**Kick-off: servo motor for machine axes**

We build servo motors under contract for an automation supplier. It sells axes to machine builders and needs a brushless servo motor with a holding brake and absolute position feedback. It will take 6,000 a year.

**Ratings**
- 4.1 Nm continuous, 12 Nm peak, 3000 rpm, 1.29 kW
- Rated voltage 294 V. The drive has a 560 V link and gives 3 A continuous, 9 A peak. It expects a winding over-temperature signal.
- With power off, the brake must hold rated torque.
- 400 N across the middle of the shaft end, for 20,000 hours at full speed

**Fixed interfaces**
- Flange FF115: pilot 95 j6, 3 mm high; four M8 cap screws on a 115 mm circle, put in from the motor side
- Shaft end 14 k6 x 30, with a 5 x 5 x 25 key and an M5 centre thread
- Two M23 connectors: 8 contacts for power and brake, 12 for feedback

**Room**
- At most 280 mm behind the flange face
- Seen from the shaft end, the body fits in a 110 mm square centred on the shaft. On one side, the connectors and their mounting may reach 105 mm from the axis.
- A wall stands close behind the motor, so plugs can't go in from there.
- At most 8 kg, since some axes carry the motor along.

**Environment**
- IP67, with wash-down or gearbox oil at the shaft
- Motor body from -20 to 100 °C

**Cost**
Aim for a factory cost of 380 euros, with all dies and moulds together under 150,000 euros. The customer will compare us on price with catalogue motors, so spend on what makes torque and keep dedicated tooling modest.

Please come back with a layout, a process for each piece and a verdict on every line above.

The designer's answer:

**What the ratings ask of the motor**

4.1 Nm at 3000 rpm (314 rad/s) is 1.29 kW. The drive gives 3 A, so the motor needs at least 1.37 Nm per ampere. For 12 Nm at 9 A it needs 1.33.

The shaft end sees 400 N, 15 mm ahead of the flange face. The front bearing's middle lies 15.5 mm behind that face and the rear one's 202 mm. The front bearing therefore carries 400 x 217 / 186.5 = 465 N. That load and the 20,000 hours choose the bearing.

**Torque inside a 100 mm frame**

The body is 100 mm over its flats. That leaves room for a stator 85 mm outside and 48 mm in the bore. With a 100 mm stack, 4.1 Nm asks for a shear stress of about 12 kPa at the rotor surface, which is moderate for a closed motor without a fan.

There are two ways to wind six poles:
- Nine tooth coils are simple to wind, but their winding factor is 0.87. The same torque at the same current needs 15 % more magnet and stack.
- Eighteen slots with coils spanning three slots reach a factor of 1, at the price of winding heads 18 mm long at each end.

The length limit allows the heads and the cost aim counts magnets, so I take eighteen slots. Nine coils of 59 turns of 0.71 mm wire fill them, three in series for each phase.

I estimate 1.5 Nm per ampere and 92 V per 1000 rpm with the magnets at 100 °C. That means 2.7 A at rated torque and 8 A at peak.

**A rotor that holds together**

Twenty-four neodymium segments, 3 mm thick, sit on a 40 mm laminated core in four rings. Each ring is turned 5° from the last to reduce cogging. A 10.4 g magnet pulls outward with 0.0104 x 0.0215 x 314² = 22 N. On 436 mm² that is 0.05 MPa, which structural glue, good for several MPa, carries easily. A 0.4 mm glass bandage backs it up and leaves a running gap of 0.6 mm.

The core is 0.015 to 0.045 mm tight on a C45 shaft. Brass plates at its ends give metal for balancing without shorting the magnets.

**Bearings that outlive the belt load**

- A 6003 (35 mm outside, about 6.0 kN) lasts (6000/465)³ million turns, or 12,000 hours. It fails.
- A 6202 of the same outside size (about 7.65 kN) lasts close to 25,000 hours.

I use the 6202 at both ends. The front one is clamped by a retainer plate and fixes the shaft. The rear one slides against a wave washer, because between 20 and 100 °C the aluminium outgrows the shaft by 186.5 x 80 x 11.5e-6 = 0.17 mm.

The shaft's weakest section in bending is the grinding relief under the front bearing, 14.4 mm across. There 400 N x 30.5 mm = 12 Nm gives 41 MPa. Peak torque gives 46 MPa of shear beside the output keyway, counting only the 11 mm round left there. Even with a notch factor of 4 for the relief and the nearby circlip groove, bending reaches 164 MPa, and C45 stands about 250 MPa in rotating bending. The shear, doubled for the keyway's corners, is 92 MPa against a yield of about 175 MPa.

**The housing: extruded or cast**

A die-cast tube 164 mm long with 1° of draft would leave 2.9 mm on each side to bore away, and its die would take a large share of the tooling budget. An extruded 6063-T6 profile needs a cheap die and has no draft. It also takes twelve voids along its length, which save about 0.37 kg. It is sawn, then bored in one chucking, so that both shields and the stator share an axis.

The M8 screw heads reach inward to 51 mm from the axis. The profile's corners are cut back to a radius of 50.2 mm, which leaves 0.8 mm.

The stator is shrunk in, 0.10 to 0.16 mm tight. At 100 °C the loosest pair keeps 0.02 mm. With only 2.5 mm of wall counted, that gives about 1 MPa and a grip near 160 Nm, against 12 Nm of peak torque.

**Three castings close the ends**

The front shield is die-cast in A380. Flange, bearing seat and seal bore are one piece, so the pilot and the shaft stay true to each other. The face is hollowed 10.5 mm deep round a ribbed hub. Eight M4 screws in open pockets hold the shield to the housing.

The rear shield carries the brake, bearing, encoder and connectors. A separate terminal box would add a casting and another sealed joint, so the connector pad is part of the shield. Its hollow opens out behind the bulkhead, where a steel core couldn't be withdrawn. It is therefore gravity die-cast in A356 round a sand core. The cover is a simple A380 die casting.

All three are turned on their spigots. The shields have 0.01 to 0.07 mm of play in the housing, small beside the 0.6 mm rotor gap.

**Holding with the power off**

A bought 24 V permanent-magnet brake holds 5 Nm. It is 62 mm across, wider than the stator bore, so it goes on after the housing. Shims at both ends of its hub set a gap of 0.2 mm.

**Keeping water out**

O-rings of 2 mm cord in 1.55 mm of room, a squeeze of 22 %, close both shields and the cover. Two more lie under the connectors, and soft aluminium rings seal the three retainer screws.

At the shaft, a fluoroelastomer lip seal runs on a hardened stainless sleeve, and a disc on the same piece shields it from jets. The lip faces outward, toward the water or oil.

**Leads and position feedback**

The angled M23 sockets face the shaft end, away from the wall. The leads drop through the pad. Phase, brake and thermistor leads go forward through a window beside the brake. Earth has its own post. No cable crosses the turning joint.

The bought optical encoder sits on the shaft's tail. A spring plate stops its body from turning and follows the thermal growth.

**Other pieces at 6,000 a year**

Laminations, retainer and rating plate are stamped. Shaft, balance plates and flinger are turned. Slot liners and wedges are die-cut from aramid paper. Brake, encoder, bearings, sockets and seals are bought.

**Order of assembly and service**

1. Weld the stator stack, wind and impregnate it, then drop it into the hot housing.
2. Shrink the core and balance plates onto the shaft. Add magnets and bandage, then balance.
3. Fit retainer, front bearing, circlip, front shield and flinger.
4. Lower the housing over the rotor on guides.
5. Shim and fit the brake, then the rear bearing.
6. Fit the rear shield, sockets, encoder and cover.

Each bearing is pressed on with the shaft itself standing on the anvil, so no force passes through the balls. In service, four screws open the cover to the encoder. The brake needs the rear shield and the rear bearing off.

**Check against the brief**

- Continuous 4.1 Nm and 1.29 kW: to be tested. Copper loss is 3 x 2.7² x 2.5 = 55 W cold and more when warm; the body temperature decides.
- Peak 12 Nm and 3000 rpm: shaft and stator fit carry it; output to be tested.
- 294 V, 3 A and 9 A: estimated at 2.7 A and 8 A, to be tested. Warm, the motor needs nearly all of the 294 V. Cold magnets are about 9 % stronger, so full speed then takes about 300 V even without load, and about 313 V at -20 °C. The 560 V link can supply 560/√2 = 396 V.
- Over-temperature signal: met, by a 150 °C thermistor on the rear winding head.
- Brake: missed so far. Its 5 Nm rating covers the cold motor only. Its gap grows by 0.16 mm when hot, so closing and holding at 100 °C are to be tested. A hanging axis would fall if it stayed open, so before release the brake must pass this test and be guaranteed to close across 0.2 + 0.16 = 0.36 mm plus setting error and wear, and to hold 4.1 Nm at 100 °C. The allowance for setting and wear, and whether this size can meet it, have to be worked out with the brake's maker. If it can't, a larger one will cost room and mass. The model still has the 5 Nm brake, without that guarantee.
- Shaft load: met for bearing fatigue by calculation, about 23,000 hours with the rotor's weight included. Whether the sealed-in grease lasts 20,000 hours at 100 °C is to be worked out with the bearing maker and tested; if it doesn't, a longer-lived grease must be specified.
- Flange, shaft end and connectors: met, with a 95 j6 x 3 mm pilot and four 9 mm holes on 115 mm; 14 k6 x 30 with its 5 x 5 x 25 key and M5 thread; M23 with 8 and 12 contacts.
- Length: met, 253.5 mm of 280 over the cover screws.
- Width: met, 100 mm square, and 52 mm of 55 from the axis over the rating plate's rivets. Connectors: met, 93 mm of 105 over the caps.
- Plugs clear of the wall: met, they go in from the shaft end, 172.5 mm behind the flange face.
- Mass: met, 6.9 kg of 8. The housing is still heavy, because its full outline runs the whole length.
- IP67 and -20 to 100 °C: to be tested. The lip seal will wear, and a puller has only 1.75 mm round the flinger, so changing the seal is awkward. The flinger needs a grip for the puller, which isn't in the model yet.
- Cost and tooling: not costed. Piece costs have to be added up against 380 euros, and dies and moulds against 150,000. The extruded housing, the integral connector pad, the full-pitch winding and the single bearing size serve them.

design.py (build123d, millimetres) builds the pieces and their assembly, and ends with product, the parts list, where each made piece names the folder of its shop programs. Its other words: bodies: what moves as one, the first standing still; joins: how the copies of a body hold; joints: a tree, each at 0 in the pose drawn; flexible: thin and springy; cables: drawn only; order: each copy with the way it comes from, and how far; show: about six seconds of the product at work; stands: false if it is held, hung or bolted down; mounted: what a wall, door or bench holds; part_of: the larger machine; in_place: wound, tied or threaded where it sits; yearly: how many are made in a year; spec: the ratings, loads, sizes and flows of such a product; drives: what moves each axis; tolerances: datums, sizes and fits that matter, by piece. Part 1 of 2:

FILE: design.py
"""Brushless servo motor, 100 mm frame, 4.1 N m at 3000 rpm, with holding brake and absolute encoder.

The shaft lies along +x, and x = 0 is the flange face. Round pieces are built about their own z, which
points to the shaft end, with their y up.
"""
import math

from build123d import *


# ---- Outside ----
FRAME = 100                     # over the flats
AXIS_Z = FRAME / 2
BAND = 66                       # width of the four flats
RELIEF_R = 50.2                 # the corners clear the heads of ISO 4762 M8 mounting screws by 0.8
EDGE_R = 1.5
FLANGE_T, EAR_R = 14, 9
HOUSING_L, SHIELD_L, COVER_T = 164, 67.5, 7
TIE_FAR, TIE_NEAR = 44.5, 28.5  # housing screws, from the axis
SIDE_TIES = [(i * TIE_FAR, j * TIE_NEAR) for i, j in ((1, 1), (-1, 1), (-1, -1), (1, -1))]
TOP_TIES = [(y, x) for x, y in SIDE_TIES]
X_HOUSING = -FLANGE_T
X_SHIELD = X_HOUSING - HOUSING_L
X_COVER = X_SHIELD - SHIELD_L

# ---- Casting and machining ----
STOCK, SHIELD_STOCK = 0.5, 1.2  # on machined faces: pressure die castings, and the gravity-cast rear shield
DRAFT, CORE_DRAFT = 1, 3
LEAD = 0.5                      # lead-in chamfers
M4, M4_CLEAR, M4_PITCH, M4_CORE = 4, 4.5, 0.7, 3.3
M3, M3_PITCH, M3_CORE = 3, 0.5, 2.5

# ---- Spigots with O-rings ----
SPIGOT_L, SPIGOT_PLAY = 7, 0.02         # g6 in H7 on both shields, which carry the bearings
FRONT_SEAT_D, REAR_SEAT_D = 84, 86
CORD, GLAND_AT, GLAND_W, GLAND_DEEP = 2, 2, 2.7, 1.55
SEAT_LEAD = 1.5                 # 20 degree lead-in for the O-rings

# ---- Front shield: flange FF115 to IEC 60072, pilot 95 j6 ----
BOLT_CIRCLE, BOLT_HOLE = 115, 9
BOLTS = [(BOLT_CIRCLE / 2 * math.cos(math.radians(a)), BOLT_CIRCLE / 2 * math.sin(math.radians(a))) for a in (45, 135, 225, 315)]
PILOT_D, PILOT_H = 95, 3
FLANGE_DRAFT = 1.3
EDGE_BREAK = 0.3                # both mouths of the mounting holes, and both edges of the flange's rim
POCKET_W, POCKET_DEEP = 8.4, 8.5
CORNER_CORE_R = 46              # pockets in the back of the rim
RECESS_D, RECESS_DEEP, RECESS_R = 83, 10.5, 6
HUB_D, HUB_Z, LOBE_R, HUB_BLEND = 40, -1, 6.5, 6
RIB_W, RIB_BOSS_D, RIB_ANGLE = 2, 4.5, 30
RETAINER_CIRCLE, RETAINER_ANGLE = 44, 90
RETAINER_SCREWS = [(RETAINER_CIRCLE / 2 * math.cos(math.radians(RETAINER_ANGLE + a)), RETAINER_CIRCLE / 2 * math.sin(math.radians(RETAINER_ANGLE + a))) for a in (0, 120, 240)]
CBORE_D, CBORE_Z = 8, -7
SEALING_RING_T = 1              # under the bearing screws, whose holes lead into the motor
SEAL_D, SEAL_W, SEAL_Z = 32, 5, -8.5    # shaft seal DIN 3760, 17 x 32 x 5
WEB_D = 30
BOSS_D, BOSS_GAP = 43, 0.3      # the bearing stands proud of its boss, so the retainer clamps it
RETAINER_T, RETAINER_LOBE_R = 5, 7
FLINGER_D, FLINGER_T, FLINGER_Z = 28.5, 2, -2.8
SLEEVE_D, SLEEVE_BORE = 17, 14.97       # the flinger's hub is the seal's track and the shoulder of the shaft end

# ---- Bearings: two sealed 6202 with clearance C3, fixed in front and floating behind; 25,000 h at 3000 rpm with 400 N on the shaft end ----
BEARING_BORE, BEARING_D, BEARING_W, INNER_RING_D = 15, 35, 11, 21.4
X_FRONT_BEARING = -21           # rear face of each
X_REAR_BEARING = -207.5
FLOAT_PLAY = 0.02
WAVE_ROOM, WAVE_T, WAVE_D, WAVE_BORE, WAVE_PRESS = 2, 0.4, 34.4, 28, 0.2
CLIP_D, CLIP_T, CLIP_GROOVE_W = 14.3, 1, 1.1    # circlips DIN 471

# ---- Housing ----
TIE_THREAD, TIE_DRILL = 13, 16
VOID_WALL, VOID_FROM, VOID_TO = 2.5, 10, 24     # voids in the extrusion
CORNER_VOID_W = 3
PLATE_L, PLATE_W, PLATE_T, X_PLATE = 74, 49, 0.8, -57.5
RIVETS = [(i * 28, j * 20) for i in (-1, 1) for j in (-1, 1)]
RIVET_D, RIVET_L, RIVET_CLEAR = 2, 4, 2.2

# ---- Stator: 18 slots, 6 poles ----
STATOR_D, STATOR_BORE, STATOR_SHRINK = 85, 48, 0.1
SHEET, SHEETS = 0.5, 200
STACK = SHEET * SHEETS
X_STACK = -47                   # its front face
X_STACK_END = X_STACK - STACK
SLOTS, POLES = 18, 6
SLOT_PITCH = 360 / SLOTS
TOOTH_W, SLOT_MOUTH, SLOT_FROM, SLOT_TO, SLOT_CORNER = 4, 2.2, 25.2, 37, 0.3
SLOT_CENTRE = (SLOT_TO + TOOTH_W / 2) / (1 + math.sin(math.radians(SLOT_PITCH / 2)))
SLOT_R = SLOT_TO - SLOT_CENTRE
WELDS, WELD_GROOVE_R = 6, 1.2
FILM_GAP, LINER_T, LINER_CUFF, LINER_LEG = 0.02, 0.25, 2, 7.2
WEDGE_W, WEDGE_T = 4, 0.5
COIL_SPAN = 3 * SLOT_PITCH
COIL_STRAIGHT, COIL_NECK, COIL_HEAD = 2.5, 7, 18        # beyond the stack
HEAD_OUTER, HEAD_INNER, HEAD_W = 37.5, 29.3, 5
COIL_NECK_W, COIL_NECK_L, COIL_NECK_IN = 4.2, 8.8, 0.15   # the bundle where it enters a head, set in from the head's middle
TURNS, WIRE_D = 59, 0.71
STATOR_TURN = -10               # of the first slot
X_HEAD = X_STACK_END - COIL_HEAD

# ---- Rotor ----
CORE_D, CORE_BORE, CORE_PRESS = 40, 20, 0.03
CORE_HOLE_D, CORE_HOLE_CIRCLE = 5.5, 29.5
MAGNET_T, MAGNET_ARC, MAGNET_RINGS, GLUE = 3, 50, 4, 0.03
MAGNET_L = STACK / MAGNET_RINGS
SKEW = SLOT_PITCH / MAGNET_RINGS        # from ring to ring
ROTOR_D = CORE_D + 2 * MAGNET_T
BANDAGE_T = 0.4
BALANCE_D, BALANCE_T, BALANCE_BORE = 46.5, 3, 19.98   # brass grows more than the shaft

# ---- Shaft: end 14 k6 x 30 to DIN 748, key DIN 6885, centre thread DIN 332 D M5 ----
END_D, END_L = 14, 30
KEY_W, KEY_L, KEYWAY_DEEP, KEY_PRESS = 5, 25, 3, 0.02  # 5 h9 keys in P9 keyways; the grip is drawn on the key
KEY_TURN = -65
CENTRE_THREAD, CENTRE_PITCH, CENTRE_CORE, CENTRE_DEEP, CENTRE_DRILL, CENTRE_CONE = 5, 0.8, 4.2, 12.5, 17, 7
BEARING_FIT = 0.005             # the middle of k5
COLLAR_D, COLLAR_EDGE = 22, 1   # its bevel clears the bearing's seal
X_COLLAR = X_STACK + BALANCE_T
X_HUB, X_TAIL, X_TAIL_END = -168, -212, -228
TAIL_D = 9.98                   # f6 in the encoder
TAIL_THREAD, TAIL_DRILL, TAIL_CONE = 10, 13, 5.5
BRAKE_KEY_L, X_BRAKE_KEY = 14, -180
RELIEF_W, RELIEF_DEEP = 2, 0.3  # for the grinding wheel

# ---- Rear shield and cover ----
LUG_T = 5.5
GROOVE_X, GROOVE_Y, GROOVE_R = 40, 22.7, 5
PAD_H, PAD_L, PAD_BLEND = 58, 45.5, 3
SOCKET_Y, X_SOCKET = 17, -207.5
SHIELD_WALL, PAD_WALL = 4.5, 9
PAD_HOLE_D, PAD_THREAD, PAD_DRILL = 16, 6, 7.5
BUSH_COLLAR_D, BUSH_COLLAR_T = 18, 1.5
COVER_TIE_X, COVER_TIE_Y = 26.5, 43.5           # the cover's screws follow the shield's draft inward
COVER_TIES = [(i * COVER_TIE_X, j * COVER_TIE_Y) for i in (1, -1) for j in (1, -1)]
COVER_THREAD, COVER_DRILL = 11, 14
COVER_LUG_T, COVER_WALL = 4, 3
COVER_INSET = (SHIELD_L + SHIELD_STOCK) * math.tan(math.radians(DRAFT))
BRAKE_D, BRAKE_L, BRAKE_BORE, BRAKE_GAP = 62, 18, 26, 0.2       # the gap grows by 0.16 when hot
SHIM_D, SHIM_T = 21, 0.5        # shims are moved from one end of the brake's hub to the other to set its gap
BRAKE_CIRCLE, REGISTER_L = 54, 4
ARMATURE_D = 58                 # under the body's size, so that leads lying on the body stay clear of it
BRAKE_SCREWS = [(BRAKE_CIRCLE / 2 * math.cos(math.radians(a)), BRAKE_CIRCLE / 2 * math.sin(math.radians(a))) for a in (30, 150, 270)]
BULKHEAD_T, BOSS_FLOOR, BOSS_HOLE = 5, 3, 26
Z_BULKHEAD = -BRAKE_L - BULKHEAD_T
Z_SPOT_FACES = Z_BULKHEAD + 0.5 # under the brake screws
Z_WAVE = X_REAR_BEARING - X_SHIELD - WAVE_ROOM
POST_R, POST_D, POST_Z, POST_THREAD, POST_DRILL = 30, 8, -38, 9, 11.5
POSTS = [(POST_R, 0), (-POST_R, 0), (0, POST_R)]        # two for the encoder, one for the earth lead
WINDOW_R, WINDOW_W, WINDOW_FROM, WINDOW_ARC = 33.2, 10.7, 46, 26        # for the leads

# ---- Encoder ----
X_POSTS = X_SHIELD + POST_Z
SPRING_T, ENCODER_D, ENCODER_L, ENCODER_SHAFT_D, BOARD_T = 0.3, 46, 20, 15, 1.6
X_ENCODER = X_POSTS - SPRING_T
X_BOARD = X_ENCODER - ENCODER_L
ENCODER_FLOOR = 4
STUD_R, STUD_D, STUD_H = 17, 5, 1       # two studs carry the spring plate clear of the body
BOARD_SCREWS = [(i * 14.2, j * 14.2) for i in (-1, 1) for j in (-1, 1)]
PLUG_AT, PLUG_W, PLUG_L, PLUG_H = (-15, 2), 5, 12, 7
TERMINAL_T, LOCK_WASHER_T = 0.8, 0.5

# ---- Angled sockets, M23 x 1 ----
SOCKET_FLANGE, SOCKET_FLANGE_T, SOCKET_PITCH = 25, 3, 19.8
SOCKET_SCREWS = [(i * SOCKET_PITCH / 2, j * SOCKET_PITCH / 2) for i in (-1, 1) for j in (-1, 1)]
SOCKET_AXIS, NECK_R, BARREL_R, BARREL_L, BARREL_BACK = 20, 11, 13.2, 21, 13.8
SOCKET_THREAD, SOCKET_NOSE, INSERT_D, INSERT_AT = 23, 35, 19.5, 15
SOCKET_RING, SOCKET_CORD, SOCKET_GLAND = 19, 1.5, 1.15
POWER_PIN_R, BUNDLE_R = 5, 4.2  # circles of the power contacts, and of their leads in the elbow
Z_PAD = AXIS_Z + PAD_H
Z_SOCKET = Z_PAD + SOCKET_AXIS
CAP_L, FEEDBACK_CAP_AT, POWER_CAP_AT = 18.5, 22.7, 21.3


def polar(r, angle):
    return r * math.cos(math.radians(angle)), r * math.sin(math.radians(angle))


def slope(length, angle):
    return length * math.tan(math.radians(angle))


def section(*points, blend=0, at=()):
    """Half a section through z, from (radius, z) points; the corners numbered in "at" are rounded."""
    with BuildSketch(Plane.XZ) as half:
        Polygon(*points, align=None)
        if at:
            fillet([half.vertices().sort_by_distance(points[k])[0] for k in at], blend)
    return half.sketch


def ring(bore, d, z0, z1):
    return section((bore / 2, z0), (d / 2, z0), (d / 2, z1), (bore / 2, z1))


def blind_hole(d, deep, core, drilled):
    """A tapped hole down from z = 0, with the drill's hole and point below the thread."""
    with BuildPart() as hole:
        revolve(section((0, 0), (d / 2, 0), (d / 2, -deep), (core / 2, -deep), (core / 2, -drilled), (0, -drilled - slope(core / 2, 20))))
    return hole.part


def body_outline(inset=0):
    """Four flats with relieved corners: the section of housing, rear shield and cover."""
    with BuildSketch() as outline:
        Circle(RELIEF_R - inset)
        Rectangle(FRAME - 2 * inset, FRAME - 2 * inset, mode=Mode.INTERSECT)
        Rectangle(FRAME - 2 * inset, BAND - 2 * inset)
        Rectangle(BAND - 2 * inset, FRAME - 2 * inset)
        fillet(outline.vertices(), EDGE_R)
    return outline.sketch


def corner_cuts(x, y, r, z):
    """Four corners beyond x and y, rounded toward the axis."""
    with BuildSketch(Plane.XY.offset(z)) as cuts:
        with GridLocations(2 * x + 24, 2 * y + 24, 2, 2):
            RectangleRounded(24, 24, r)
    return cuts.sketch


def trefoil(d, lobe_r, z=0):
    """A hub with a lobe for each bearing screw."""
    with BuildSketch(Plane.XY.offset(z)) as hub:
        Circle(d / 2)
        with Locations(*RETAINER_SCREWS):
            Circle(lobe_r)
        fillet([v for v in hub.vertices() if abs(math.hypot(v.X, v.Y) - d / 2) < 0.01 and min(math.dist((v.X, v.Y), s) for s in RETAINER_SCREWS) < lobe_r + 0.01], HUB_BLEND)
    return hub.sketch


def spigot_line(seat, z, way):
    """A spigot with its O-ring groove, from the shoulder at z to its end."""
    r = (seat - SPIGOT_PLAY) / 2
    steps = [(r, 0), (r, GLAND_AT), (seat / 2 - GLAND_DEEP, GLAND_AT), (seat / 2 - GLAND_DEEP, GLAND_AT + GLAND_W), (r, GLAND_AT + GLAND_W),
             (r, SPIGOT_L - LEAD), (r - LEAD, SPIGOT_L)]
    return [(radius, z + way * along) for radius, along in steps]


def spigot_cut(seat, z, way):
    """What the lathe takes off a shield's seating face and spigot."""
    beyond = z + way * (SPIGOT_L + 2)
    return section((FRAME, z), *spigot_line(seat, z, way), (seat / 2 - 6, z + way * SPIGOT_L), (seat / 2 - 6, beyond), (FRAME, beyond))


def cast_spigot(seat, z, way, stock=STOCK, floor=True):
    """A spigot as cast, blended into the face outside it and into the floor inside it."""
    root, tip, below = z + way * stock, z + way * (SPIGOT_L + stock), z + way * (stock - 0.2)
    lean, blend = slope(SPIGOT_L, CORE_DRAFT + 1), 1.3 * stock
    outer, inner = seat / 2 + stock + lean / 2, seat / 2 - 4 - lean
    points = [(outer + blend, below), (outer + blend, root), (outer, root), (seat / 2 + stock, tip), (seat / 2 - 4, tip), (inner, root)]
    if floor:
        return section(*points, (inner - blend, root), (inner - blend, below), blend=blend, at=[2, 5])
    return section(*points, (inner, below), blend=blend, at=[2])


# ---- Front shield ----
Z_BEARING_SEAT = X_FRONT_BEARING + BEARING_W
Z_SLEEVE = Z_BEARING_SEAT + CLIP_T      # the sleeve stops on the circlip, so that a pulley is clamped through solid steel
Z_BOSS = X_FRONT_BEARING + BOSS_GAP
FRONT_PARTING = -FLANGE_T - STOCK


def front_shield_cores():
    """What the rear half of the die forms: the bearing's seat, the screw holes, and pockets in the thick rim."""
    r = BEARING_D / 2 - STOCK
    with BuildPart() as cores:
        revolve(section((0, Z_BOSS - STOCK), (r + 0.25, Z_BOSS - STOCK), (r - 0.3, Z_BEARING_SEAT - STOCK), (0, Z_BEARING_SEAT - STOCK), blend=0.8, at=[2]))
        with BuildSketch(Plane.XY.offset(Z_BOSS - STOCK)):
            with Locations(*RETAINER_SCREWS):
                Circle(M4_CLEAR / 2 - 0.15)
        extrude(amount=CBORE_Z + 2 * STOCK - Z_BOSS, taper=2.5)
        with BuildSketch(Plane.XY.offset(FRONT_PARTING)):
            with PolarLocations(0, 4):
                Rectangle(FRAME / 2 - VOID_WALL, 2 * TIE_NEAR - 13, align=(Align.MIN, Align.CENTER))
            Circle(FRONT_SEAT_D / 2 + 1.5, mode=Mode.SUBTRACT)
            fillet(vertices(), EDGE_R)
            for turn in (0, 90, 180, 270):
                SlotArc(CenterArc((0, 0), CORNER_CORE_R, turn + 41, 8, mode=Mode.PRIVATE), 4.4)
        extrude(amount=RECESS_DEEP, taper=CORE_DRAFT)
        fillet([e for e in cores.edges().filter_by_position(Axis.Z, FRONT_PARTING + RECESS_DEEP - 0.1, FRONT_PARTING + RECESS_DEEP + 0.1)], 0.8)
    return cores.part


def front_shield_casting():
    top, r = PILOT_H + STOCK, RECESS_D / 2
    with BuildPart() as spokes:
        # Hub, and three ribs with an ejector boss at each end
        with BuildSketch(Plane.XY.offset(HUB_Z)):
            add(trefoil(HUB_D, LOBE_R))
            with PolarLocations((HUB_D + RECESS_D) / 4, 3, RIB_ANGLE):
                Rectangle((RECESS_D - HUB_D) / 2, RIB_W)
            for radius in (HUB_D / 2 + 0.5, r - 0.5):
                with PolarLocations(radius, 3, RIB_ANGLE):
                    Circle(RIB_BOSS_D / 2)
            fillet([v for v in vertices() if HUB_D / 2 - 1 < math.hypot(v.X, v.Y) < r and abs((math.degrees(math.atan2(v.Y, v.X)) - RIB_ANGLE + 60) % 120 - 60) < 10], 3)
        extrude(amount=-RECESS_DEEP - HUB_Z, taper=-CORE_DRAFT)
        # Hub and ribs run out into the floor
        with BuildSketch(Plane.XY.offset(-RECESS_DEEP)):
            Circle(RECESS_D)
        extrude(amount=-1)
        fillet([e for e in spokes.edges().filter_by_position(Axis.Z, -RECESS_DEEP - 0.01, -RECESS_DEEP + 0.01) if e.length < RECESS_D], EDGE_R)
    with BuildPart() as recess:
        revolve(section((0, top), (r, top), (r - slope(top + RECESS_DEEP, CORE_DRAFT), -RECESS_DEEP), (0, -RECESS_DEEP), blend=RECESS_R, at=[2]))
        add(spokes.part, mode=Mode.SUBTRACT)
    with BuildPart() as casting:
        with BuildSketch(Plane.XY.offset(FRONT_PARTING)):
            RectangleRounded(FRAME, FRAME, EAR_R)
        extrude(amount=FLANGE_T + 2 * STOCK, taper=FLANGE_DRAFT)
        with BuildSketch(Plane.XY.offset(STOCK)):
            Circle(PILOT_D / 2 + STOCK + 0.2)
        extrude(amount=PILOT_H, taper=CORE_DRAFT)
        revolve(cast_spigot(FRONT_SEAT_D, -FLANGE_T, -1))
        extrude(trefoil(BOSS_D, RETAINER_LOBE_R, FRONT_PARTING), Z_BOSS - STOCK - FRONT_PARTING, taper=CORE_DRAFT)
        fillet(casting.edges(Select.LAST).group_by(Axis.Z)[-1], 1)
        add(recess.part, mode=Mode.SUBTRACT)
        # Open pockets for the heads of the housing screws
        with BuildSketch(Plane.XY.offset(-POCKET_DEEP)):
            with GridLocations(2 * TIE_FAR + 10, 2 * TIE_NEAR, 2, 2):
                SlotCenterToCenter(10, POCKET_W)
            with GridLocations(2 * TIE_NEAR, 2 * TIE_FAR + 10, 2, 2):
                SlotCenterToCenter(10, POCKET_W, rotation=90)
        extrude(amount=POCKET_DEEP + STOCK, taper=-CORE_DRAFT - 0.5, mode=Mode.SUBTRACT)
        # Cored bores and holes
        add(front_shield_cores(), mode=Mode.SUBTRACT)
        seal, web = SEAL_D / 2 - STOCK, WEB_D / 2 - STOCK
        revolve(section((0, HUB_Z), (seal + 0.2, HUB_Z), (seal - 0.3, SEAL_Z + STOCK), (web, SEAL_Z + STOCK), (web - 0.3, Z_BEARING_SEAT - STOCK), (0, Z_BEARING_SEAT - STOCK),
                        blend=0.6, at=[2]), mode=Mode.SUBTRACT)
        with BuildSketch(Plane.XY.offset(STOCK)):
            with Locations(*BOLTS):
                Circle(BOLT_HOLE / 2 - 0.25)
        extrude(amount=FRONT_PARTING - STOCK, taper=2.5, mode=Mode.SUBTRACT)
        with BuildSketch(Plane.XY.offset(HUB_Z)):
            with Locations(*RETAINER_SCREWS):
                Circle(CBORE_D / 2 - 0.3)
        extrude(amount=CBORE_Z + STOCK - HUB_Z, taper=5, mode=Mode.SUBTRACT)
    return casting.part


def make_front_shield():
    with BuildPart() as shield:
        add(front_shield_casting())
        # Flange face and pilot
        r, beyond = PILOT_D / 2, PILOT_H + 2
        revolve(section((FRAME, 0), (r, 0), (r, PILOT_H - LEAD), (r - LEAD, PILOT_H), (HUB_D / 2, PILOT_H), (HUB_D / 2, beyond), (FRAME, beyond)), mode=Mode.SUBTRACT)
        revolve(spigot_cut(FRONT_SEAT_D, -FLANGE_T, -1), mode=Mode.SUBTRACT)
        # Seal bore, web, bearing seat and the face of its boss
        seal, seat, boss = SEAL_D / 2, BEARING_D / 2, RETAINER_CIRCLE / 2 + RETAINER_LOBE_R + 1
        revolve(section((0, HUB_Z), (seal + LEAD, HUB_Z), (seal, HUB_Z - LEAD), (seal, SEAL_Z), (WEB_D / 2, SEAL_Z), (WEB_D / 2, Z_BEARING_SEAT), (seat, Z_BEARING_SEAT),
                        (seat, Z_BOSS + LEAD), (seat + LEAD, Z_BOSS), (boss, Z_BOSS), (boss, Z_BOSS - 2), (0, Z_BOSS - 2)), mode=Mode.SUBTRACT)
        with Locations(*BOLTS):
            Hole(BOLT_HOLE / 2)
        chamfer(shield.edges(Select.LAST).filter_by(GeomType.CIRCLE), EDGE_BREAK)
        with Locations(*SIDE_TIES, *TOP_TIES):
            Hole(M4_CLEAR / 2)
        with Locations(*RETAINER_SCREWS):
            CounterBoreHole(M4_CLEAR / 2, CBORE_D / 2, -CBORE_Z)
    return shield.part


def make_bearing_retainer():
    with BuildPart() as plate:
        extrude(trefoil(BOSS_D, RETAINER_LOBE_R), RETAINER_T)
        Hole(WEB_D / 2)
        with Locations(*RETAINER_SCREWS):
            Hole(M4 / 2)
    return plate.part


FLINGER_EDGE, FLINGER_RELIEF = 0.2, 1
FLINGER_NOSE = [(SLEEVE_BORE / 2, 0), (SLEEVE_D / 2 - FLINGER_EDGE, 0), (SLEEVE_D / 2, -FLINGER_EDGE), (SLEEVE_D / 2, FLINGER_Z + FLINGER_T),
                (FLINGER_D / 2 - FLINGER_EDGE, FLINGER_Z + FLINGER_T), (FLINGER_D / 2, FLINGER_Z + FLINGER_T - FLINGER_EDGE)]
# From the rear: the lead-in for the seal's lip, its track, and a relief for the grinding wheel
FLINGER_BACK = [(SLEEVE_D / 2 - 0.3, Z_SLEEVE), (SLEEVE_D / 2, Z_SLEEVE + 0.8), (SLEEVE_D / 2, FLINGER_Z - FLINGER_RELIEF), (SLEEVE_D / 2 - FLINGER_EDGE, FLINGER_Z - FLINGER_RELIEF),
                (SLEEVE_D / 2 - FLINGER_EDGE, FLINGER_Z), (FLINGER_D / 2 - FLINGER_EDGE, FLINGER_Z), (FLINGER_D / 2, FLINGER_Z + FLINGER_EDGE)]
FLINGER_HOLE = [(SLEEVE_BORE / 2 + FLINGER_EDGE, Z_SLEEVE), (SLEEVE_BORE / 2, Z_SLEEVE + FLINGER_EDGE)]


def make_flinger():
    with BuildPart() as disc:
        revolve(section(*FLINGER_NOSE, *FLINGER_BACK[::-1], *FLINGER_HOLE))
    return disc.part


# ---- Housing ----
Z_STACK_SEAT = X_STACK - X_HOUSING
Z_STACK_MOUTH = Z_STACK_SEAT - STACK - 1
EXTRUDED_BORE = FRONT_SEAT_D - 1.5
UNDERCUT_L = 2.5                # beside the stator's shoulder
# From the rear: spigot seat, stator seat, undercut and shoulder, front spigot seat
HOUSING_BORE = [(REAR_SEAT_D / 2 + LEAD, -HOUSING_L), (REAR_SEAT_D / 2, SEAT_LEAD - HOUSING_L), (REAR_SEAT_D / 2, Z_STACK_MOUTH - SEAT_LEAD), (STATOR_D / 2, Z_STACK_MOUTH),
                (STATOR_D / 2, Z_STACK_SEAT - UNDERCUT_L), (STATOR_D / 2 + 0.4, Z_STACK_SEAT - 1), (STATOR_D / 2 + 0.4, Z_STACK_SEAT), (FRONT_SEAT_D / 2, Z_STACK_SEAT),
                (FRONT_SEAT_D / 2, -SEAT_LEAD), (FRONT_SEAT_D / 2 + LEAD, 0)]


def housing_profile():
    with BuildSketch() as voids:
        with GridLocations(1, VOID_FROM + VOID_TO, 1, 2):
            Rectangle(FRAME - 2 * VOID_WALL, VOID_TO - VOID_FROM)
        with GridLocations(VOID_FROM + VOID_TO, 1, 2, 1):
            Rectangle(VOID_TO - VOID_FROM, FRAME - 2 * VOID_WALL)
        Circle(STATOR_D / 2 + VOID_WALL, mode=Mode.SUBTRACT)
        fillet(voids.vertices(), EDGE_R)
        for corner in (45, 135, 225, 315):
            SlotArc(CenterArc((0, 0), STATOR_D / 2 + VOID_WALL + CORNER_VOID_W / 2, corner - 7, 14, mode=Mode.PRIVATE), CORNER_VOID_W)
    with BuildSketch() as profile:
        add(body_outline())
        Circle(EXTRUDED_BORE / 2, mode=Mode.SUBTRACT)
        add(voids.sketch, mode=Mode.SUBTRACT)
    return profile.sketch


def make_housing():
    with BuildPart() as housing:
        extrude(housing_profile(), HOUSING_L, dir=(0, 0, -1))
        revolve(section((0, -HOUSING_L), *HOUSING_BORE, (0, 0)), mode=Mode.SUBTRACT)
        tapped = blind_hole(M4, TIE_THREAD, M4_CORE, TIE_DRILL)
        with Locations(*SIDE_TIES, *TOP_TIES):
            add(tapped, mode=Mode.SUBTRACT)
        with Locations(*[(x, y, -HOUSING_L) for x, y in SIDE_TIES]):
            add(tapped, rotation=(180, 0, 0), mode=Mode.SUBTRACT)
        with Locations(*[Location((y, FRAME / 2, X_PLATE + x - X_HOUSING), (-90, 0, 0)) for x, y in RIVETS]):
            Hole(RIVET_D / 2, VOID_WALL + 1)
    return housing.part


def make_rating_plate():
    with BuildPart() as plate:
        with BuildSketch():
            RectangleRounded(PLATE_L, PLATE_W, 2)
            with Locations(*RIVETS):
                Circle(RIVET_CLEAR / 2, mode=Mode.SUBTRACT)
        extrude(amount=PLATE_T)
    return plate.part


# ---- Rear shield ----
Z_SOCKET_HOLES = X_SOCKET - X_SHIELD
PAD_SCREWS = [(side * SOCKET_Y + y, Z_SOCKET_HOLES + x) for side in (-1, 1) for x, y in SOCKET_SCREWS]
Z_BOSS_END = Z_WAVE - BOSS_FLOOR


def brake_room():
    """The core from the front: the brake's cup, the bearing's seat and the window for the leads."""
    cup, register, seat = BRAKE_D / 2 + 0.7, BRAKE_D / 2 - SHIELD_STOCK, BEARING_D / 2 - SHIELD_STOCK
    with BuildPart() as room:
        revolve(section((0, SHIELD_STOCK), (cup + 0.7, SHIELD_STOCK), (cup, REGISTER_L - BRAKE_L), (register + 0.1, REGISTER_L - BRAKE_L),
                        (register - 0.15, SHIELD_STOCK - BRAKE_L),
                        (seat + 0.15, SHIELD_STOCK - BRAKE_L), (seat - 0.5, Z_WAVE + SHIELD_STOCK), (0, Z_WAVE + SHIELD_STOCK), blend=EDGE_R, at=[4, 6]))
        with BuildSketch(Plane.XY.offset(SHIELD_STOCK + 2)):
            SlotArc(CenterArc((0, 0), WINDOW_R, WINDOW_FROM, WINDOW_ARC, mode=Mode.PRIVATE), WINDOW_W)
        extrude(amount=Z_BULKHEAD - SHIELD_STOCK - 2, taper=CORE_DRAFT)
    return room.part


def encoder_room():
    """The sand core: it hollows the flats and the pad, reaches forward round the brake's cup, and leaves the bearing's boss and three posts."""
    mouth, end, cup, boss = REAR_SEAT_D / 2 - SHIELD_STOCK, -SHIELD_L - SHIELD_STOCK, BRAKE_D / 2 + SHIELD_WALL + 0.7, BOSS_D / 2
    rim, flat = SPIGOT_L + 2 - SHIELD_L, FRAME / 2 - SHIELD_WALL - COVER_INSET
    with BuildPart() as hollows:
        # Each hollow as (half width, bottom, top, rear end); the corners stay solid round the cover's screws
        for x, y0, y1, z in ((flat, SHIELD_WALL - GROOVE_Y + 1, GROOVE_Y - SHIELD_WALL - 1, rim), (COVER_TIE_X - SHIELD_WALL - 0.5, -flat, flat, rim),
                             (BAND / 2 - SHIELD_WALL - 1, -flat, PAD_H - PAD_WALL, SHIELD_WALL - PAD_L)):
            with BuildPart(mode=Mode.PRIVATE) as hollow:
                with Locations((0, y0, z)):
                    Box(2 * x, y1 - y0, -BULKHEAD_T - z, align=(Align.CENTER, Align.MIN, Align.MIN))
                fillet(hollow.edges(), 2)
            add(hollow.part)
    with BuildPart() as room:
        revolve(section((0, end), (mouth, end), (mouth - 0.5, -BULKHEAD_T), (0, -BULKHEAD_T), blend=2, at=[2]))
        add(hollows.part)
        revolve(section((0, 0), (cup + 3, 0), (cup + 3, -BULKHEAD_T), (cup + 1.5, -BULKHEAD_T), (cup - 1.2, Z_BULKHEAD), (boss + 0.6, Z_BULKHEAD),
                        (boss, Z_BOSS_END), (BOSS_HOLE / 2 + 0.3, Z_BOSS_END),
                        (BOSS_HOLE / 2, Z_WAVE + SHIELD_STOCK), (0, Z_WAVE + SHIELD_STOCK), blend=EDGE_R, at=[3, 4, 5, 6]), mode=Mode.SUBTRACT)
        with BuildSketch(Plane.XY.offset(Z_BULKHEAD + 2)):
            with Locations(*POSTS):
                Circle(POST_D / 2 + 0.5)
        extrude(amount=POST_Z - SHIELD_STOCK - Z_BULKHEAD - 2, taper=2, mode=Mode.SUBTRACT)
    return room.part


def rear_shield_skin():
    with BuildPart() as pad:
        with BuildSketch(Plane.YZ):
            foot = FRAME / 2 - slope(PAD_L + SHIELD_STOCK, DRAFT)
            with BuildLine():
                Polyline((foot - 6, -PAD_L - PAD_BLEND), (foot - 6, SHIELD_STOCK), (PAD_H + SHIELD_STOCK + slope(PAD_L + SHIELD_STOCK, DRAFT), SHIELD_STOCK),
                         (PAD_H + SHIELD_STOCK, -PAD_L), (foot + PAD_BLEND - 0.2, -PAD_L))
                RadiusArc((foot + PAD_BLEND - 0.2, -PAD_L), (foot - 0.2, -PAD_L - PAD_BLEND), -PAD_BLEND)
                Line((foot - 0.2, -PAD_L - PAD_BLEND), (foot - 6, -PAD_L - PAD_BLEND))
            make_face()
        extrude(amount=BAND, both=True)
        with BuildSketch(Plane.XY.offset(SHIELD_STOCK)):
            Rectangle(BAND, 2 * FRAME)
        extrude(amount=-SHIELD_L, taper=DRAFT, mode=Mode.INTERSECT)
        fillet(pad.faces().sort_by(Axis.Y)[-1].edges().sort_by(Axis.Z)[:3], EDGE_R + SHIELD_STOCK + 0.3)
    with BuildPart() as skin:
        with BuildSketch(Plane.XY.offset(SHIELD_STOCK)):
            add(body_outline())
        extrude(amount=-SHIELD_L - 2 * SHIELD_STOCK, taper=DRAFT)
        add(pad.part)
        # Grooves that lead the driver to the screws in the lugs
        extrude(corner_cuts(GROOVE_X, GROOVE_Y, GROOVE_R, -LUG_T), -SHIELD_L, taper=-DRAFT, mode=Mode.SUBTRACT)
    return skin.part


def rear_shield_casting():
    with BuildPart() as casting:
        add(rear_shield_skin())
        revolve(cast_spigot(REAR_SEAT_D, 0, 1, SHIELD_STOCK))
        add(encoder_room(), mode=Mode.SUBTRACT)
        add(brake_room(), mode=Mode.SUBTRACT)
    return casting.part


def make_rear_shield():
    register, seat, mouth = BRAKE_D / 2, (BEARING_D + FLOAT_PLAY) / 2, REAR_SEAT_D / 2
    with BuildPart() as shield:
        add(rear_shield_casting())
        revolve(spigot_cut(REAR_SEAT_D, 0, 1), mode=Mode.SUBTRACT)
        # The brake's register and the floating bearing's seat
        revolve(section((0, REGISTER_L - BRAKE_L), (register + LEAD, REGISTER_L - BRAKE_L), (register, REGISTER_L - BRAKE_L - LEAD), (register, -BRAKE_L),
                        (seat + LEAD, -BRAKE_L), (seat, -BRAKE_L - LEAD), (seat, Z_WAVE), (0, Z_WAVE)), mode=Mode.SUBTRACT)
        # Rear face and the cover's seat
        revolve(section((0, SPIGOT_L + 1 - SHIELD_L), (mouth, SPIGOT_L + 1 - SHIELD_L), (mouth, SEAT_LEAD - SHIELD_L), (mouth + LEAD, -SHIELD_L),
                        (FRAME, -SHIELD_L), (FRAME, -SHIELD_L - 2), (0, -SHIELD_L - 2)), mode=Mode.SUBTRACT)
        # Pad and posts, milled flat
        with Locations((0, PAD_H + 2, -PAD_L / 2)):
            Box(FRAME, 4, 2 * PAD_L, mode=Mode.SUBTRACT)
        with Locations(*[Location((side * SOCKET_Y, PAD_H, Z_SOCKET_HOLES), (-90, 0, 0)) for side in (-1, 1)]):
            CounterBoreHole(PAD_HOLE_D / 2, BUSH_COLLAR_D / 2, BUSH_COLLAR_T, PAD_WALL + 1)
        with Locations(*[(x, y, POST_Z - 1) for x, y in POSTS]):
            Cylinder(POST_D / 2 + 1, 2, mode=Mode.SUBTRACT)
        with Locations(*SIDE_TIES):
            Cylinder(M4_CLEAR / 2, 2 * LUG_T + 2, mode=Mode.SUBTRACT)
        with Locations(*[(x, y, -BRAKE_L) for x, y in BRAKE_SCREWS]):
            Cylinder(M4_CLEAR / 2, 2 * BULKHEAD_T + 2, mode=Mode.SUBTRACT)
        with Locations(*[(x, y, Z_SPOT_FACES - 1) for x, y in BRAKE_SCREWS]):
            Cylinder(CBORE_D / 2, 2, mode=Mode.SUBTRACT)
        with Locations(*[(x, y, -SHIELD_L) for x, y in COVER_TIES]):
            add(blind_hole(M4, COVER_THREAD, M4_CORE, COVER_DRILL), rotation=(180, 0, 0), mode=Mode.SUBTRACT)
        with Locations(*[(x, y, POST_Z) for x, y in POSTS]):
            add(blind_hole(M4, POST_THREAD, M4_CORE, POST_DRILL), rotation=(180, 0, 0), mode=Mode.SUBTRACT)
        with Locations(*[(x, PAD_H, z) for x, z in PAD_SCREWS]):
            add(blind_hole(M3, PAD_THREAD, M3_CORE, PAD_DRILL), rotation=(-90, 0, 0), mode=Mode.SUBTRACT)
    return shield.part


# ---- Rear cover ----
def cover_dish():
    r, floor = REAR_SEAT_D / 2 - 4 - slope(SPIGOT_L, CORE_DRAFT + 1), COVER_WALL - COVER_T
    return section((0, STOCK), (r, STOCK), (r - slope(STOCK - floor, CORE_DRAFT + 1), floor), (0, floor), blend=1.5, at=[2])


def rear_cover_casting():
    with BuildPart() as casting:
        with BuildSketch(Plane.XY.offset(STOCK)):
            add(body_outline(COVER_INSET))
        extrude(amount=-COVER_T - STOCK, taper=2)
        groove = COVER_INSET - slope(LUG_T, DRAFT)
        extrude(corner_cuts(GROOVE_X - groove, GROOVE_Y - groove, GROOVE_R + groove, STOCK), -COVER_T - 1, taper=-2, mode=Mode.SUBTRACT)
        # The corners step down for the screw heads
        extrude(corner_cuts(COVER_TIE_X - POCKET_W / 2, COVER_TIE_Y - POCKET_W / 2, POCKET_W / 2, -COVER_LUG_T), -COVER_T, taper=-CORE_DRAFT - 2, mode=Mode.SUBTRACT)
        revolve(cast_spigot(REAR_SEAT_D, 0, 1, floor=False))
        revolve(cover_dish(), mode=Mode.SUBTRACT)
    return casting.part


def make_rear_cover():
    with BuildPart() as cover:
        add(rear_cover_casting())
        revolve(spigot_cut(REAR_SEAT_D, 0, 1), mode=Mode.SUBTRACT)
        with Locations(*COVER_TIES):
            Hole(M4_CLEAR / 2)
    return cover.part


# ---- Shaft ----
JOURNAL, CORE_SEAT = BEARING_BORE + BEARING_FIT, CORE_BORE + CORE_PRESS
# Grooves as (diameter, from z, to z): reliefs beside the shoulders, and the circlips' grooves
RELIEFS = [(END_D - 2 * RELIEF_DEEP, 0, RELIEF_W), (BEARING_BORE - 2 * RELIEF_DEEP, X_FRONT_BEARING, X_FRONT_BEARING + RELIEF_W),
           (CORE_BORE - 2 * RELIEF_DEEP, X_COLLAR - RELIEF_W / 2 - 0.1, X_COLLAR),
           (BEARING_BORE - 2 * RELIEF_DEEP, X_HUB - RELIEF_W, X_HUB), (10 - 2 * RELIEF_DEEP, X_TAIL - RELIEF_W, X_TAIL)]
CLIP_GROOVES = [(CLIP_D, Z_BEARING_SEAT - CLIP_GROOVE_W + CLIP_T, Z_BEARING_SEAT + CLIP_T),
                (CLIP_D, X_REAR_BEARING - CLIP_T, X_REAR_BEARING - CLIP_T + CLIP_GROOVE_W)]
KEYWAYS = [(END_L / 2 + 1, KEY_L, END_D / 2 - KEYWAY_DEEP), (X_BRAKE_KEY, BRAKE_KEY_L, BEARING_BORE / 2 - KEYWAY_DEEP)]  # middle, length, floor


def make_shaft():
    end, front, collar, core, rear, tail = (d / 2 for d in (END_D, JOURNAL, COLLAR_D, CORE_SEAT, JOURNAL, TAIL_D))
    with BuildPart() as shaft:
        revolve(section((0, END_L), (end - 1, END_L), (end, END_L - 1), (end, 0), (front, -LEAD), (front, X_FRONT_BEARING),
                        (collar - COLLAR_EDGE, X_FRONT_BEARING), (collar, X_FRONT_BEARING - COLLAR_EDGE),
                        (collar, X_COLLAR), (core, X_COLLAR), (core, X_HUB + SEAT_LEAD), (core - LEAD, X_HUB), (rear, X_HUB), (rear, X_TAIL + LEAD), (rear - LEAD, X_TAIL),
                        (tail, X_TAIL), (tail, X_TAIL_END + LEAD), (tail - LEAD, X_TAIL_END), (0, X_TAIL_END)))
        for d, z0, z1 in RELIEFS + CLIP_GROOVES:
            revolve(ring(d, 2 * COLLAR_D, z0, z1), mode=Mode.SUBTRACT)
        # A tapped centre in each end
        with Locations((0, 0, END_L)):
            add(blind_hole(CENTRE_THREAD, CENTRE_DEEP, CENTRE_CORE, CENTRE_DRILL), mode=Mode.SUBTRACT)
        with Locations((0, 0, X_TAIL_END)):
            add(blind_hole(M4, TAIL_THREAD, M4_CORE, TAIL_DRILL), rotation=(180, 0, 0), mode=Mode.SUBTRACT)
        for cone, z, way in ((CENTRE_CONE, END_L, -1), (TAIL_CONE, X_TAIL_END, 1)):
            revolve(section((0, z), (cone / 2, z), (0, z + way * slope(cone / 2, 60))), mode=Mode.SUBTRACT)
        for middle, length, floor in KEYWAYS:
            with BuildSketch(Plane.YZ.offset(floor)):
                with Locations((0, middle)):
                    SlotOverall(length, KEY_W, rotation=90)
            extrude(amount=KEY_W, mode=Mode.SUBTRACT)
    return shaft.part


# ---- Rotor ----
def make_rotor_lamination():
    with BuildPart() as sheet:
        with BuildSketch():
            Circle(CORE_D / 2)
            Circle(CORE_BORE / 2, mode=Mode.SUBTRACT)
            with PolarLocations(CORE_HOLE_CIRCLE / 2, POLES):  # under the poles, where little flux runs
                Circle(CORE_HOLE_D / 2, mode=Mode.SUBTRACT)
        extrude(amount=SHEET)
    return sheet.part


def make_balance_plate():
    with BuildPart() as plate:
        revolve(ring(BALANCE_BORE, BALANCE_D, 0, BALANCE_T))
        chamfer(plate.edges().filter_by(GeomType.CIRCLE), 0.3)
    return plate.part


def make_magnet():
    with BuildPart() as magnet:
        revolve(ring(CORE_D + 2 * GLUE, ROTOR_D, GLUE, MAGNET_L - GLUE), revolution_arc=MAGNET_ARC)
    return magnet.part


def make_bandage():
    with BuildPart() as bandage:
        revolve(ring(ROTOR_D, ROTOR_D + 2 * BANDAGE_T, GLUE, STACK - GLUE))
    return bandage.part


# ---- Stator ----
def slot_flank(x, inset=0):
    """Half the width of a slot, x from the axis: the teeth have parallel flanks."""
    half = math.radians(SLOT_PITCH / 2)
    return x * math.tan(half) - (TOOTH_W / 2 + inset) / math.cos(half)


def slot_room(start, inset=0):
    """A slot along +x from start to its round bottom."""
    across, along = polar(SLOT_R - inset, SLOT_PITCH / 2)
    with BuildSketch() as room:
        with BuildLine():
            Polyline((SLOT_CENTRE - along, across), (start, slot_flank(start, inset)), (start, -slot_flank(start, inset)), (SLOT_CENTRE - along, -across))
            ThreePointArc((SLOT_CENTRE - along, -across), (SLOT_TO - inset, 0), (SLOT_CENTRE - along, across))
        make_face()
    return room.sketch


def slot_outline():
    with BuildSketch() as slot:
        add(slot_room(SLOT_FROM))
        with Locations((STATOR_BORE / 2, 0)):
            Rectangle(4, SLOT_MOUTH)
        fillet(slot.vertices().filter_by_position(Axis.X, SLOT_FROM - 0.1, SLOT_FROM + 0.1), SLOT_CORNER)
    return slot.sketch


def make_stator_lamination():
    with BuildPart() as sheet:
        with BuildSketch():
            Circle((STATOR_D + STATOR_SHRINK) / 2)
            Circle(STATOR_BORE / 2, mode=Mode.SUBTRACT)
            with PolarLocations(0, SLOTS):
                add(slot_outline(), mode=Mode.SUBTRACT)
            with PolarLocations(STATOR_D / 2, WELDS, SLOT_PITCH / 2):  # the stack is welded in these grooves
                Circle(WELD_GROOVE_R, mode=Mode.SUBTRACT)
        extrude(amount=SHEET)
    return sheet.part


def make_slot_liner():
    middle = SLOT_R - FILM_GAP - LINER_T / 2
    across, along = polar(middle, SLOT_PITCH / 2)
    run, close = polar(LINER_LEG, SLOT_PITCH / 2)
    with BuildPart() as liner:
        with BuildSketch():
            add(slot_room(SLOT_FROM, FILM_GAP))
            add(slot_room(SLOT_FROM - 1, FILM_GAP + LINER_T), mode=Mode.SUBTRACT)
            for side in (1, -1):  # the legs are cut square
                with Locations(Location((SLOT_CENTRE - along - run, side * (across - close)), side * SLOT_PITCH / 2)):
                    Rectangle(3, 2, align=(Align.MAX, Align.CENTER), mode=Mode.SUBTRACT)
        extrude(amount=STACK + 2 * LINER_CUFF)
    return liner.part


def make_slot_wedge():
    with BuildPart() as wedge:
        with BuildSketch():
            RectangleRounded(STACK + 2 * LINER_CUFF, WEDGE_W, 1)
        extrude(amount=WEDGE_T)
    return wedge.part


def make_coil():
    """A coil in two slots. Each head runs from the outer layer to the inner one, so that nine coils nest like a basket."""
    inset, start = 2 * FILM_GAP + LINER_T, SLOT_FROM + WEDGE_T + 2 * FILM_GAP
    rate = (HEAD_OUTER - HEAD_INNER) / COIL_SPAN
    with BuildPart() as head:
        with BuildSketch(Plane.XY.offset(STACK / 2 + COIL_NECK)):
            SlotArc(ThreePointArc(*[polar(HEAD_OUTER - rate * a, a) for a in (-5, COIL_SPAN / 2, COIL_SPAN + 6)], mode=Mode.PRIVATE), HEAD_W)
        extrude(amount=COIL_HEAD - COIL_NECK)
        fillet(head.faces().sort_by(Axis.Z)[-1].edges(), 1.8)
        for angle, radius, lean in ((0, HEAD_OUTER, 12), (COIL_SPAN, HEAD_INNER, 15)):
            with BuildSketch(Plane.XY.offset(STACK / 2 + COIL_STRAIGHT)) as leg:
                add(slot_room(start, inset), rotation=angle)
            with BuildSketch(Plane.XY.offset(STACK / 2 + COIL_NECK)):
                with Locations(polar(radius - COIL_NECK_IN, angle)):
                    Rectangle(COIL_NECK_W, COIL_NECK_L, rotation=angle + lean)
            loft(ruled=True)
    with BuildPart() as coil:
        with BuildSketch():
            for angle in (0, COIL_SPAN):
                add(slot_room(start, inset), rotation=angle)
        extrude(amount=STACK / 2 + COIL_STRAIGHT, both=True)
        add(head.part)
        mirror(head.part, Plane.XY)
    return coil.part


def make_sleeve(d, length):
    """Thermistor bead or crimp splice in its shrink sleeve."""
    with BuildPart() as sleeve:
        Cylinder(d / 2, length, rotation=(90, 0, 0))
        fillet(sleeve.edges().filter_by(GeomType.CIRCLE), d / 5)
    return sleeve.part


# ---- Brake ----
def make_brake_body():
    with BuildPart() as body:
        revolve(ring(BRAKE_BORE, BRAKE_D, -BRAKE_L, 0))
        chamfer(body.faces().sort_by(Axis.Z)[0].edges(), LEAD)
        revolve(ring(40, 54, -1, 0), mode=Mode.SUBTRACT)  # the potted coil lies between the two poles
        with Locations(*[(x, y, -BRAKE_L) for x, y in BRAKE_SCREWS]):
            Cylinder(M4 / 2, 18, mode=Mode.SUBTRACT)
    return body.part


def make_brake_armature():
    """Armature, flat spring and keyed hub."""
    front, back, bore = X_HUB - SHIM_T - X_SHIELD, X_REAR_BEARING + BEARING_W + SHIM_T - X_SHIELD, BEARING_BORE / 2 + 0.02
    with BuildPart() as armature:
        revolve(section((bore + LEAD, front), (13, front), (13, 7), (25, 7), (25, 4.3), (23, 4.3), (23, 3.8), (ARMATURE_D / 2, 3.8), (ARMATURE_D / 2, BRAKE_GAP),
                        (16, BRAKE_GAP), (16, 4.3), (12, 4.3), (12, back + 3), (10.5, back + 1.5), (10.5, back), (bore, back), (bore, front - LEAD)))
        with Locations((0, 0, front)):
            Box(BEARING_BORE / 2 + 2.3, KEY_W + 0.05, 2 * (front - back - 4), align=(Align.MIN, Align.CENTER, Align.CENTER), mode=Mode.SUBTRACT)
    return armature.part


# ---- Encoder ----
def make_encoder_body():
    with BuildPart() as body:
        revolve(ring(ENCODER_SHAFT_D + 0.2, ENCODER_D, -ENCODER_L, -STUD_H))
        revolve(ring(ENCODER_SHAFT_D, ENCODER_D - 4, -ENCODER_L, 7 - ENCODER_L), mode=Mode.SUBTRACT)  # room for the code disc
        with Locations(*[(x, y, -ENCODER_L) for x, y in BOARD_SCREWS]):
            Cylinder(2.2, 7, align=(Align.CENTER, Align.CENTER, Align.MIN))
            Cylinder(1, 10, mode=Mode.SUBTRACT)
        with BuildSketch():
            with PolarLocations(STUD_R, 2, 90):
                Circle(STUD_D / 2)
        extrude(amount=-STUD_H)
        # The spring plate is riveted to the studs, square to its wings: stiff against turning and soft along the shaft; its slots let the zero be set
        with BuildSketch():
            Circle(ENCODER_D / 2 - 2)
            RectangleRounded(2 * POST_R + 11, 16, 3)
            Circle(ENCODER_SHAFT_D / 2 + 3, mode=Mode.SUBTRACT)
            with Locations(*POSTS[:2]):
                SlotCenterToCenter(4, M4_CLEAR, rotation=90, mode=Mode.SUBTRACT)
        extrude(amount=SPRING_T)
    return body.part


def make_encoder_shaft():
    """Blind hollow shaft with the code disc."""
    seat, r, disc = X_TAIL_END - X_ENCODER, ENCODER_SHAFT_D / 2, 3 - ENCODER_L
    with BuildPart() as hub:
        revolve(section((5 + LEAD, 1.5), (r, 1.5), (r, disc + 1), (ENCODER_D / 2 - 6, disc + 1), (ENCODER_D / 2 - 6, disc), (r, disc), (r, -ENCODER_L),
                        (4, -ENCODER_L), (4, seat - ENCODER_FLOOR), (M4_CLEAR / 2, seat - ENCODER_FLOOR), (M4_CLEAR / 2, seat), (5, seat), (5, 1.5 - LEAD)))
    return hub.part


def make_encoder_board():
    """The encoder's own board, with its chips and keyed socket."""
    with BuildPart() as board:
        revolve(ring(ENCODER_SHAFT_D + 1, ENCODER_D, -BOARD_T, 0))
        with Locations(*BOARD_SCREWS):
            Hole(1.1)
        with BuildSketch(Plane.XY.offset(-BOARD_T)):
            with Locations((14.5, 0)):
                Rectangle(9, 9)
            with Locations((0, 15), (0, -15)):
                Rectangle(10, 4)
        extrude(amount=-1.5)
        with BuildSketch(Plane.XY.offset(-BOARD_T)):
            with Locations(PLUG_AT):
                Rectangle(PLUG_W + 2, PLUG_L + 2)
                add(plug_outline(0.05), mode=Mode.SUBTRACT)
        extrude(amount=-3)
    return board.part


def plug_outline(play=0):
    with BuildSketch() as outline:
        Rectangle(PLUG_W + 2 * play, PLUG_L + 2 * play)
        chamfer(outline.vertices().group_by(Axis.X)[0], 1.2)
    return outline.sketch


def make_encoder_plug():
    with BuildPart() as plug:
        extrude(plug_outline(), -PLUG_H)
    return plug.part


def make_ring_terminal():
    with BuildPart() as terminal:
        with BuildSketch():
            Circle(4)
            Rectangle(9, 3.6, align=(Align.MIN, Align.CENTER))
            Circle(2.15, mode=Mode.SUBTRACT)
        extrude(amount=-TERMINAL_T)
        with Locations((8.5, 0, -1.7)):
            Cylinder(1.8, 5, rotation=(0, 90, 0))
    return terminal.part

# ---- Sockets and caps: x runs toward the mouth, z up from the pad ----
def make_socket_shell():
    with BuildPart() as barrel:
        with BuildSketch(Plane.YZ.offset(BARREL_L)):
            with Locations((0, SOCKET_AXIS)):
                Polygon(*[polar(BARREL_R, k * 22.5) for k in range(16) if k not in (4, 12)], align=None)
        extrude(amount=-2 * BARREL_L)
        # Its back is the round of the elbow
        with BuildSketch():
            with Locations((BARREL_L, 0)):
                SlotOverall(2 * (BARREL_L + BARREL_BACK), 2 * BARREL_R + 0.4)
        extrude(amount=2 * SOCKET_AXIS, mode=Mode.INTERSECT)
    with BuildPart() as shell:
        with BuildSketch():
            RectangleRounded(SOCKET_FLANGE, SOCKET_FLANGE, 2.6)
        extrude(amount=SOCKET_FLANGE_T)
        Cylinder(NECK_R, SOCKET_AXIS, align=(Align.CENTER, Align.CENTER, Align.MIN))
        add(barrel.part)
        with BuildSketch(Plane.YZ.offset(BARREL_L)):
            with Locations((0, SOCKET_AXIS)):
                Circle(SOCKET_THREAD / 2)
        extrude(amount=SOCKET_NOSE - BARREL_L)
        with BuildSketch(Plane.YZ.offset(BARREL_L - 2)):  # the seam of the collar
            with Locations((0, SOCKET_AXIS)):
                Circle(BARREL_R + 1)
                Circle(SOCKET_THREAD / 2, mode=Mode.SUBTRACT)
        extrude(amount=0.5, mode=Mode.SUBTRACT)
        # Screw holes, and flutes that let the driver past the barrel
        with Locations(*SOCKET_SCREWS):
            Hole(1.6)
        with BuildSketch(Plane.XY.offset(SOCKET_FLANGE_T)):
            for x, y in SOCKET_SCREWS:
                with Locations((x, y)):
                    Circle(2.85)
                    Rectangle(5, 5.7, rotation=math.copysign(90 if x > 0 else 135, y), align=(Align.MIN, Align.CENTER))
        extrude(amount=2 * SOCKET_AXIS, mode=Mode.SUBTRACT)
        # O-ring groove and the way of the leads
        revolve(ring(SOCKET_RING - 0.6, SOCKET_RING + 2 * SOCKET_CORD + 0.6, 0, SOCKET_GLAND), mode=Mode.SUBTRACT)
        Cylinder(7.5, SOCKET_AXIS + 6.2, align=(Align.CENTER, Align.CENTER, Align.MIN), mode=Mode.SUBTRACT)
        for start, d in ((0, 12), (INSERT_AT, INSERT_D)):
            with BuildSketch(Plane.YZ.offset(start)):
                with Locations((0, SOCKET_AXIS)):
                    Circle(d / 2)
            extrude(amount=SOCKET_NOSE, mode=Mode.SUBTRACT)
    return shell.part


def make_lead_bush():
    with BuildPart() as bush:
        r, collar = PAD_HOLE_D / 2 - 0.05, BUSH_COLLAR_D / 2 - 0.2
        revolve(section((r - 1.2, -0.1), (collar, -0.1), (collar, -BUSH_COLLAR_T), (r, -BUSH_COLLAR_T), (r, -PAD_WALL - 1), (r - 1.2, -PAD_WALL - 1), blend=0.8, at=[0, 5]))
    return bush.part


def make_insert(pins):
    """The contact carrier, with a key rib; pins are (x, y, diameter)."""
    with BuildPart() as insert:
        Cylinder(INSERT_D / 2, 10, align=(Align.CENTER, Align.CENTER, Align.MIN))
        with BuildSketch(Plane.XY.offset(10)):
            for x, y, d in pins:
                with Locations((x, y)):
                    Circle(d / 2)
            with Locations((0, INSERT_D / 2 - 1)):
                Rectangle(2, 1.6)
        extrude(amount=8)
    return insert.part


# U, earth, V and W, with over 3 of air round each phase; then the thermistor's and the brake's contacts
POWER_PINS = [(*polar(POWER_PIN_R, 25), 2), (0, -0.5, 2), (*polar(POWER_PIN_R, 90), 2), (*polar(POWER_PIN_R, 155), 2),
              *[(*polar(POWER_PIN_R, 219 + 34 * k), 1) for k in range(4)]]
FEEDBACK_PINS = [(*polar(6, 40 * k + 70), 1) for k in range(9)] + [(*polar(2.2, 120 * k + 90), 1) for k in range(3)]


def make_cap(d, grip_d):
    with BuildPart() as cap:
        Cylinder(d / 2, CAP_L, align=(Align.CENTER, Align.CENTER, Align.MIN))
        # A ribbed grip with two hollows for finger and thumb
        with BuildSketch(Plane.XY.offset(CAP_L)):
            Circle(grip_d / 2)
            with Locations(*[polar(grip_d / 2 + 0.3, a + b) for a in range(36, 145, 12) for b in (0, 180)]):
                Circle(0.9, mode=Mode.SUBTRACT)
            with GridLocations(d + 30.4, 1, 2, 1):
                Circle(15, mode=Mode.SUBTRACT)
        extrude(amount=-4.5)
        with BuildSketch(Plane.XY.offset(CAP_L)):
            Circle(6.3)
            Circle(5.7, mode=Mode.SUBTRACT)
            for start in (-65, 115):
                SlotArc(CenterArc((0, 0), 10.3, start, 130, mode=Mode.PRIVATE), 0.7)
        extrude(amount=-0.4, mode=Mode.SUBTRACT)
        Cylinder(SOCKET_THREAD / 2, CAP_L - 2, align=(Align.CENTER, Align.CENTER, Align.MIN), mode=Mode.SUBTRACT)
    return cap.part


# ---- Standard parts ----
def make_cap_screw(length):
    """ISO 4762 M4."""
    with BuildPart() as screw:
        revolve(section((0, 4), (3.15, 4), (3.5, 3.6), (3.5, 0), (M4 / 2, 0), (M4 / 2, 0.5 - length), (1.55, -length), (0, -length)))
        with BuildSketch(Plane.XY.offset(4)):
            RegularPolygon(1.5, 6, major_radius=False)
        extrude(amount=-2.2, mode=Mode.SUBTRACT)
    return screw.part


def make_pan_screw(d, length, head):
    """ISO 7045."""
    high = 0.8 * d
    with BuildPart() as screw:
        revolve(section((0, high), (0.29 * head, high), (head / 2, 0.45 * high), (head / 2, 0), (d / 2, 0), (d / 2, 0.12 * d - length), (0.38 * d, -length), (0, -length)))
        with BuildSketch(Plane.XY.offset(high)):
            Rectangle(d, d / 4)
            Rectangle(d / 4, d)
        extrude(amount=-0.6 * high, mode=Mode.SUBTRACT)
    return screw.part


def make_drive_rivet():
    with BuildPart() as rivet:
        revolve(section((0, 1.2), (1.8, 1.2), (1.8, 0), (RIVET_D / 2, 0), (RIVET_D / 2, 0.3 - RIVET_L), (RIVET_D / 2 - 0.2, -RIVET_L), (0, -RIVET_L), blend=1.1, at=[1]))
    return rivet.part


def make_plain_ring(bore, d, width):
    with BuildPart() as plain:
        revolve(ring(bore, d, 0, width))
    return plain.part


def make_lock_washer():
    """DIN 6798 A 4.3, pressed flat."""
    with BuildPart() as washer:
        with BuildSketch():
            Circle(4)
            Circle(2.15, mode=Mode.SUBTRACT)
            with PolarLocations(3.8, 11):
                Rectangle(1.6, 0.5, mode=Mode.SUBTRACT)
        extrude(amount=-LOCK_WASHER_T)
    return washer.part


def make_outer_ring():
    with BuildPart() as outer:
        revolve(ring(INNER_RING_D + 0.5, BEARING_D, 0, BEARING_W))
        chamfer(outer.edges().filter_by(GeomType.CIRCLE).group_by(SortBy.RADIUS)[-1], 0.3)
    return outer.part


def make_circlip(groove):
    with BuildPart() as clip:
        with BuildSketch():
            with Locations((-0.4, 0)):
                Circle(groove / 2 + 1.8)
            with Locations(polar(groove / 2 + 1.5, 16), polar(groove / 2 + 1.5, -16)):
                Circle(1.7)
                Circle(0.8, mode=Mode.SUBTRACT)
            Circle(groove / 2, mode=Mode.SUBTRACT)
            Rectangle(groove, 1.6, align=(Align.MIN, Align.CENTER), mode=Mode.SUBTRACT)
        extrude(amount=CLIP_T)
    return clip.part


def make_wave_washer():
    """Three waves. Free, it is 3 high and presses with 60 N in its room; it is drawn only a little higher than that room"""
    rise = (WAVE_ROOM + WAVE_PRESS - WAVE_T) / 2
    with BuildPart() as wave:
        for angle in range(0, 121, 10):
            with BuildSketch(Plane.XZ.rotated((0, 0, angle))):
                with Locations(((WAVE_D + WAVE_BORE) / 4, WAVE_T / 2 + rise * (1 - math.cos(math.radians(3 * angle))))):
                    Rectangle((WAVE_D - WAVE_BORE) / 2, WAVE_T)
        loft(ruled=True)
    with BuildPart() as washer:
        with PolarLocations(0, 3):
            add(wave.part)
    return washer.part


def make_key(length):
    with BuildPart() as key:
        with BuildSketch(Plane.YZ):
            SlotOverall(length, KEY_W + KEY_PRESS, rotation=90)
        extrude(amount=KEY_W)
    return key.part


def make_o_ring(bore, cord):
    with BuildPart() as o_ring:
        Torus((bore + cord) / 2, cord / 2)
    return o_ring.part
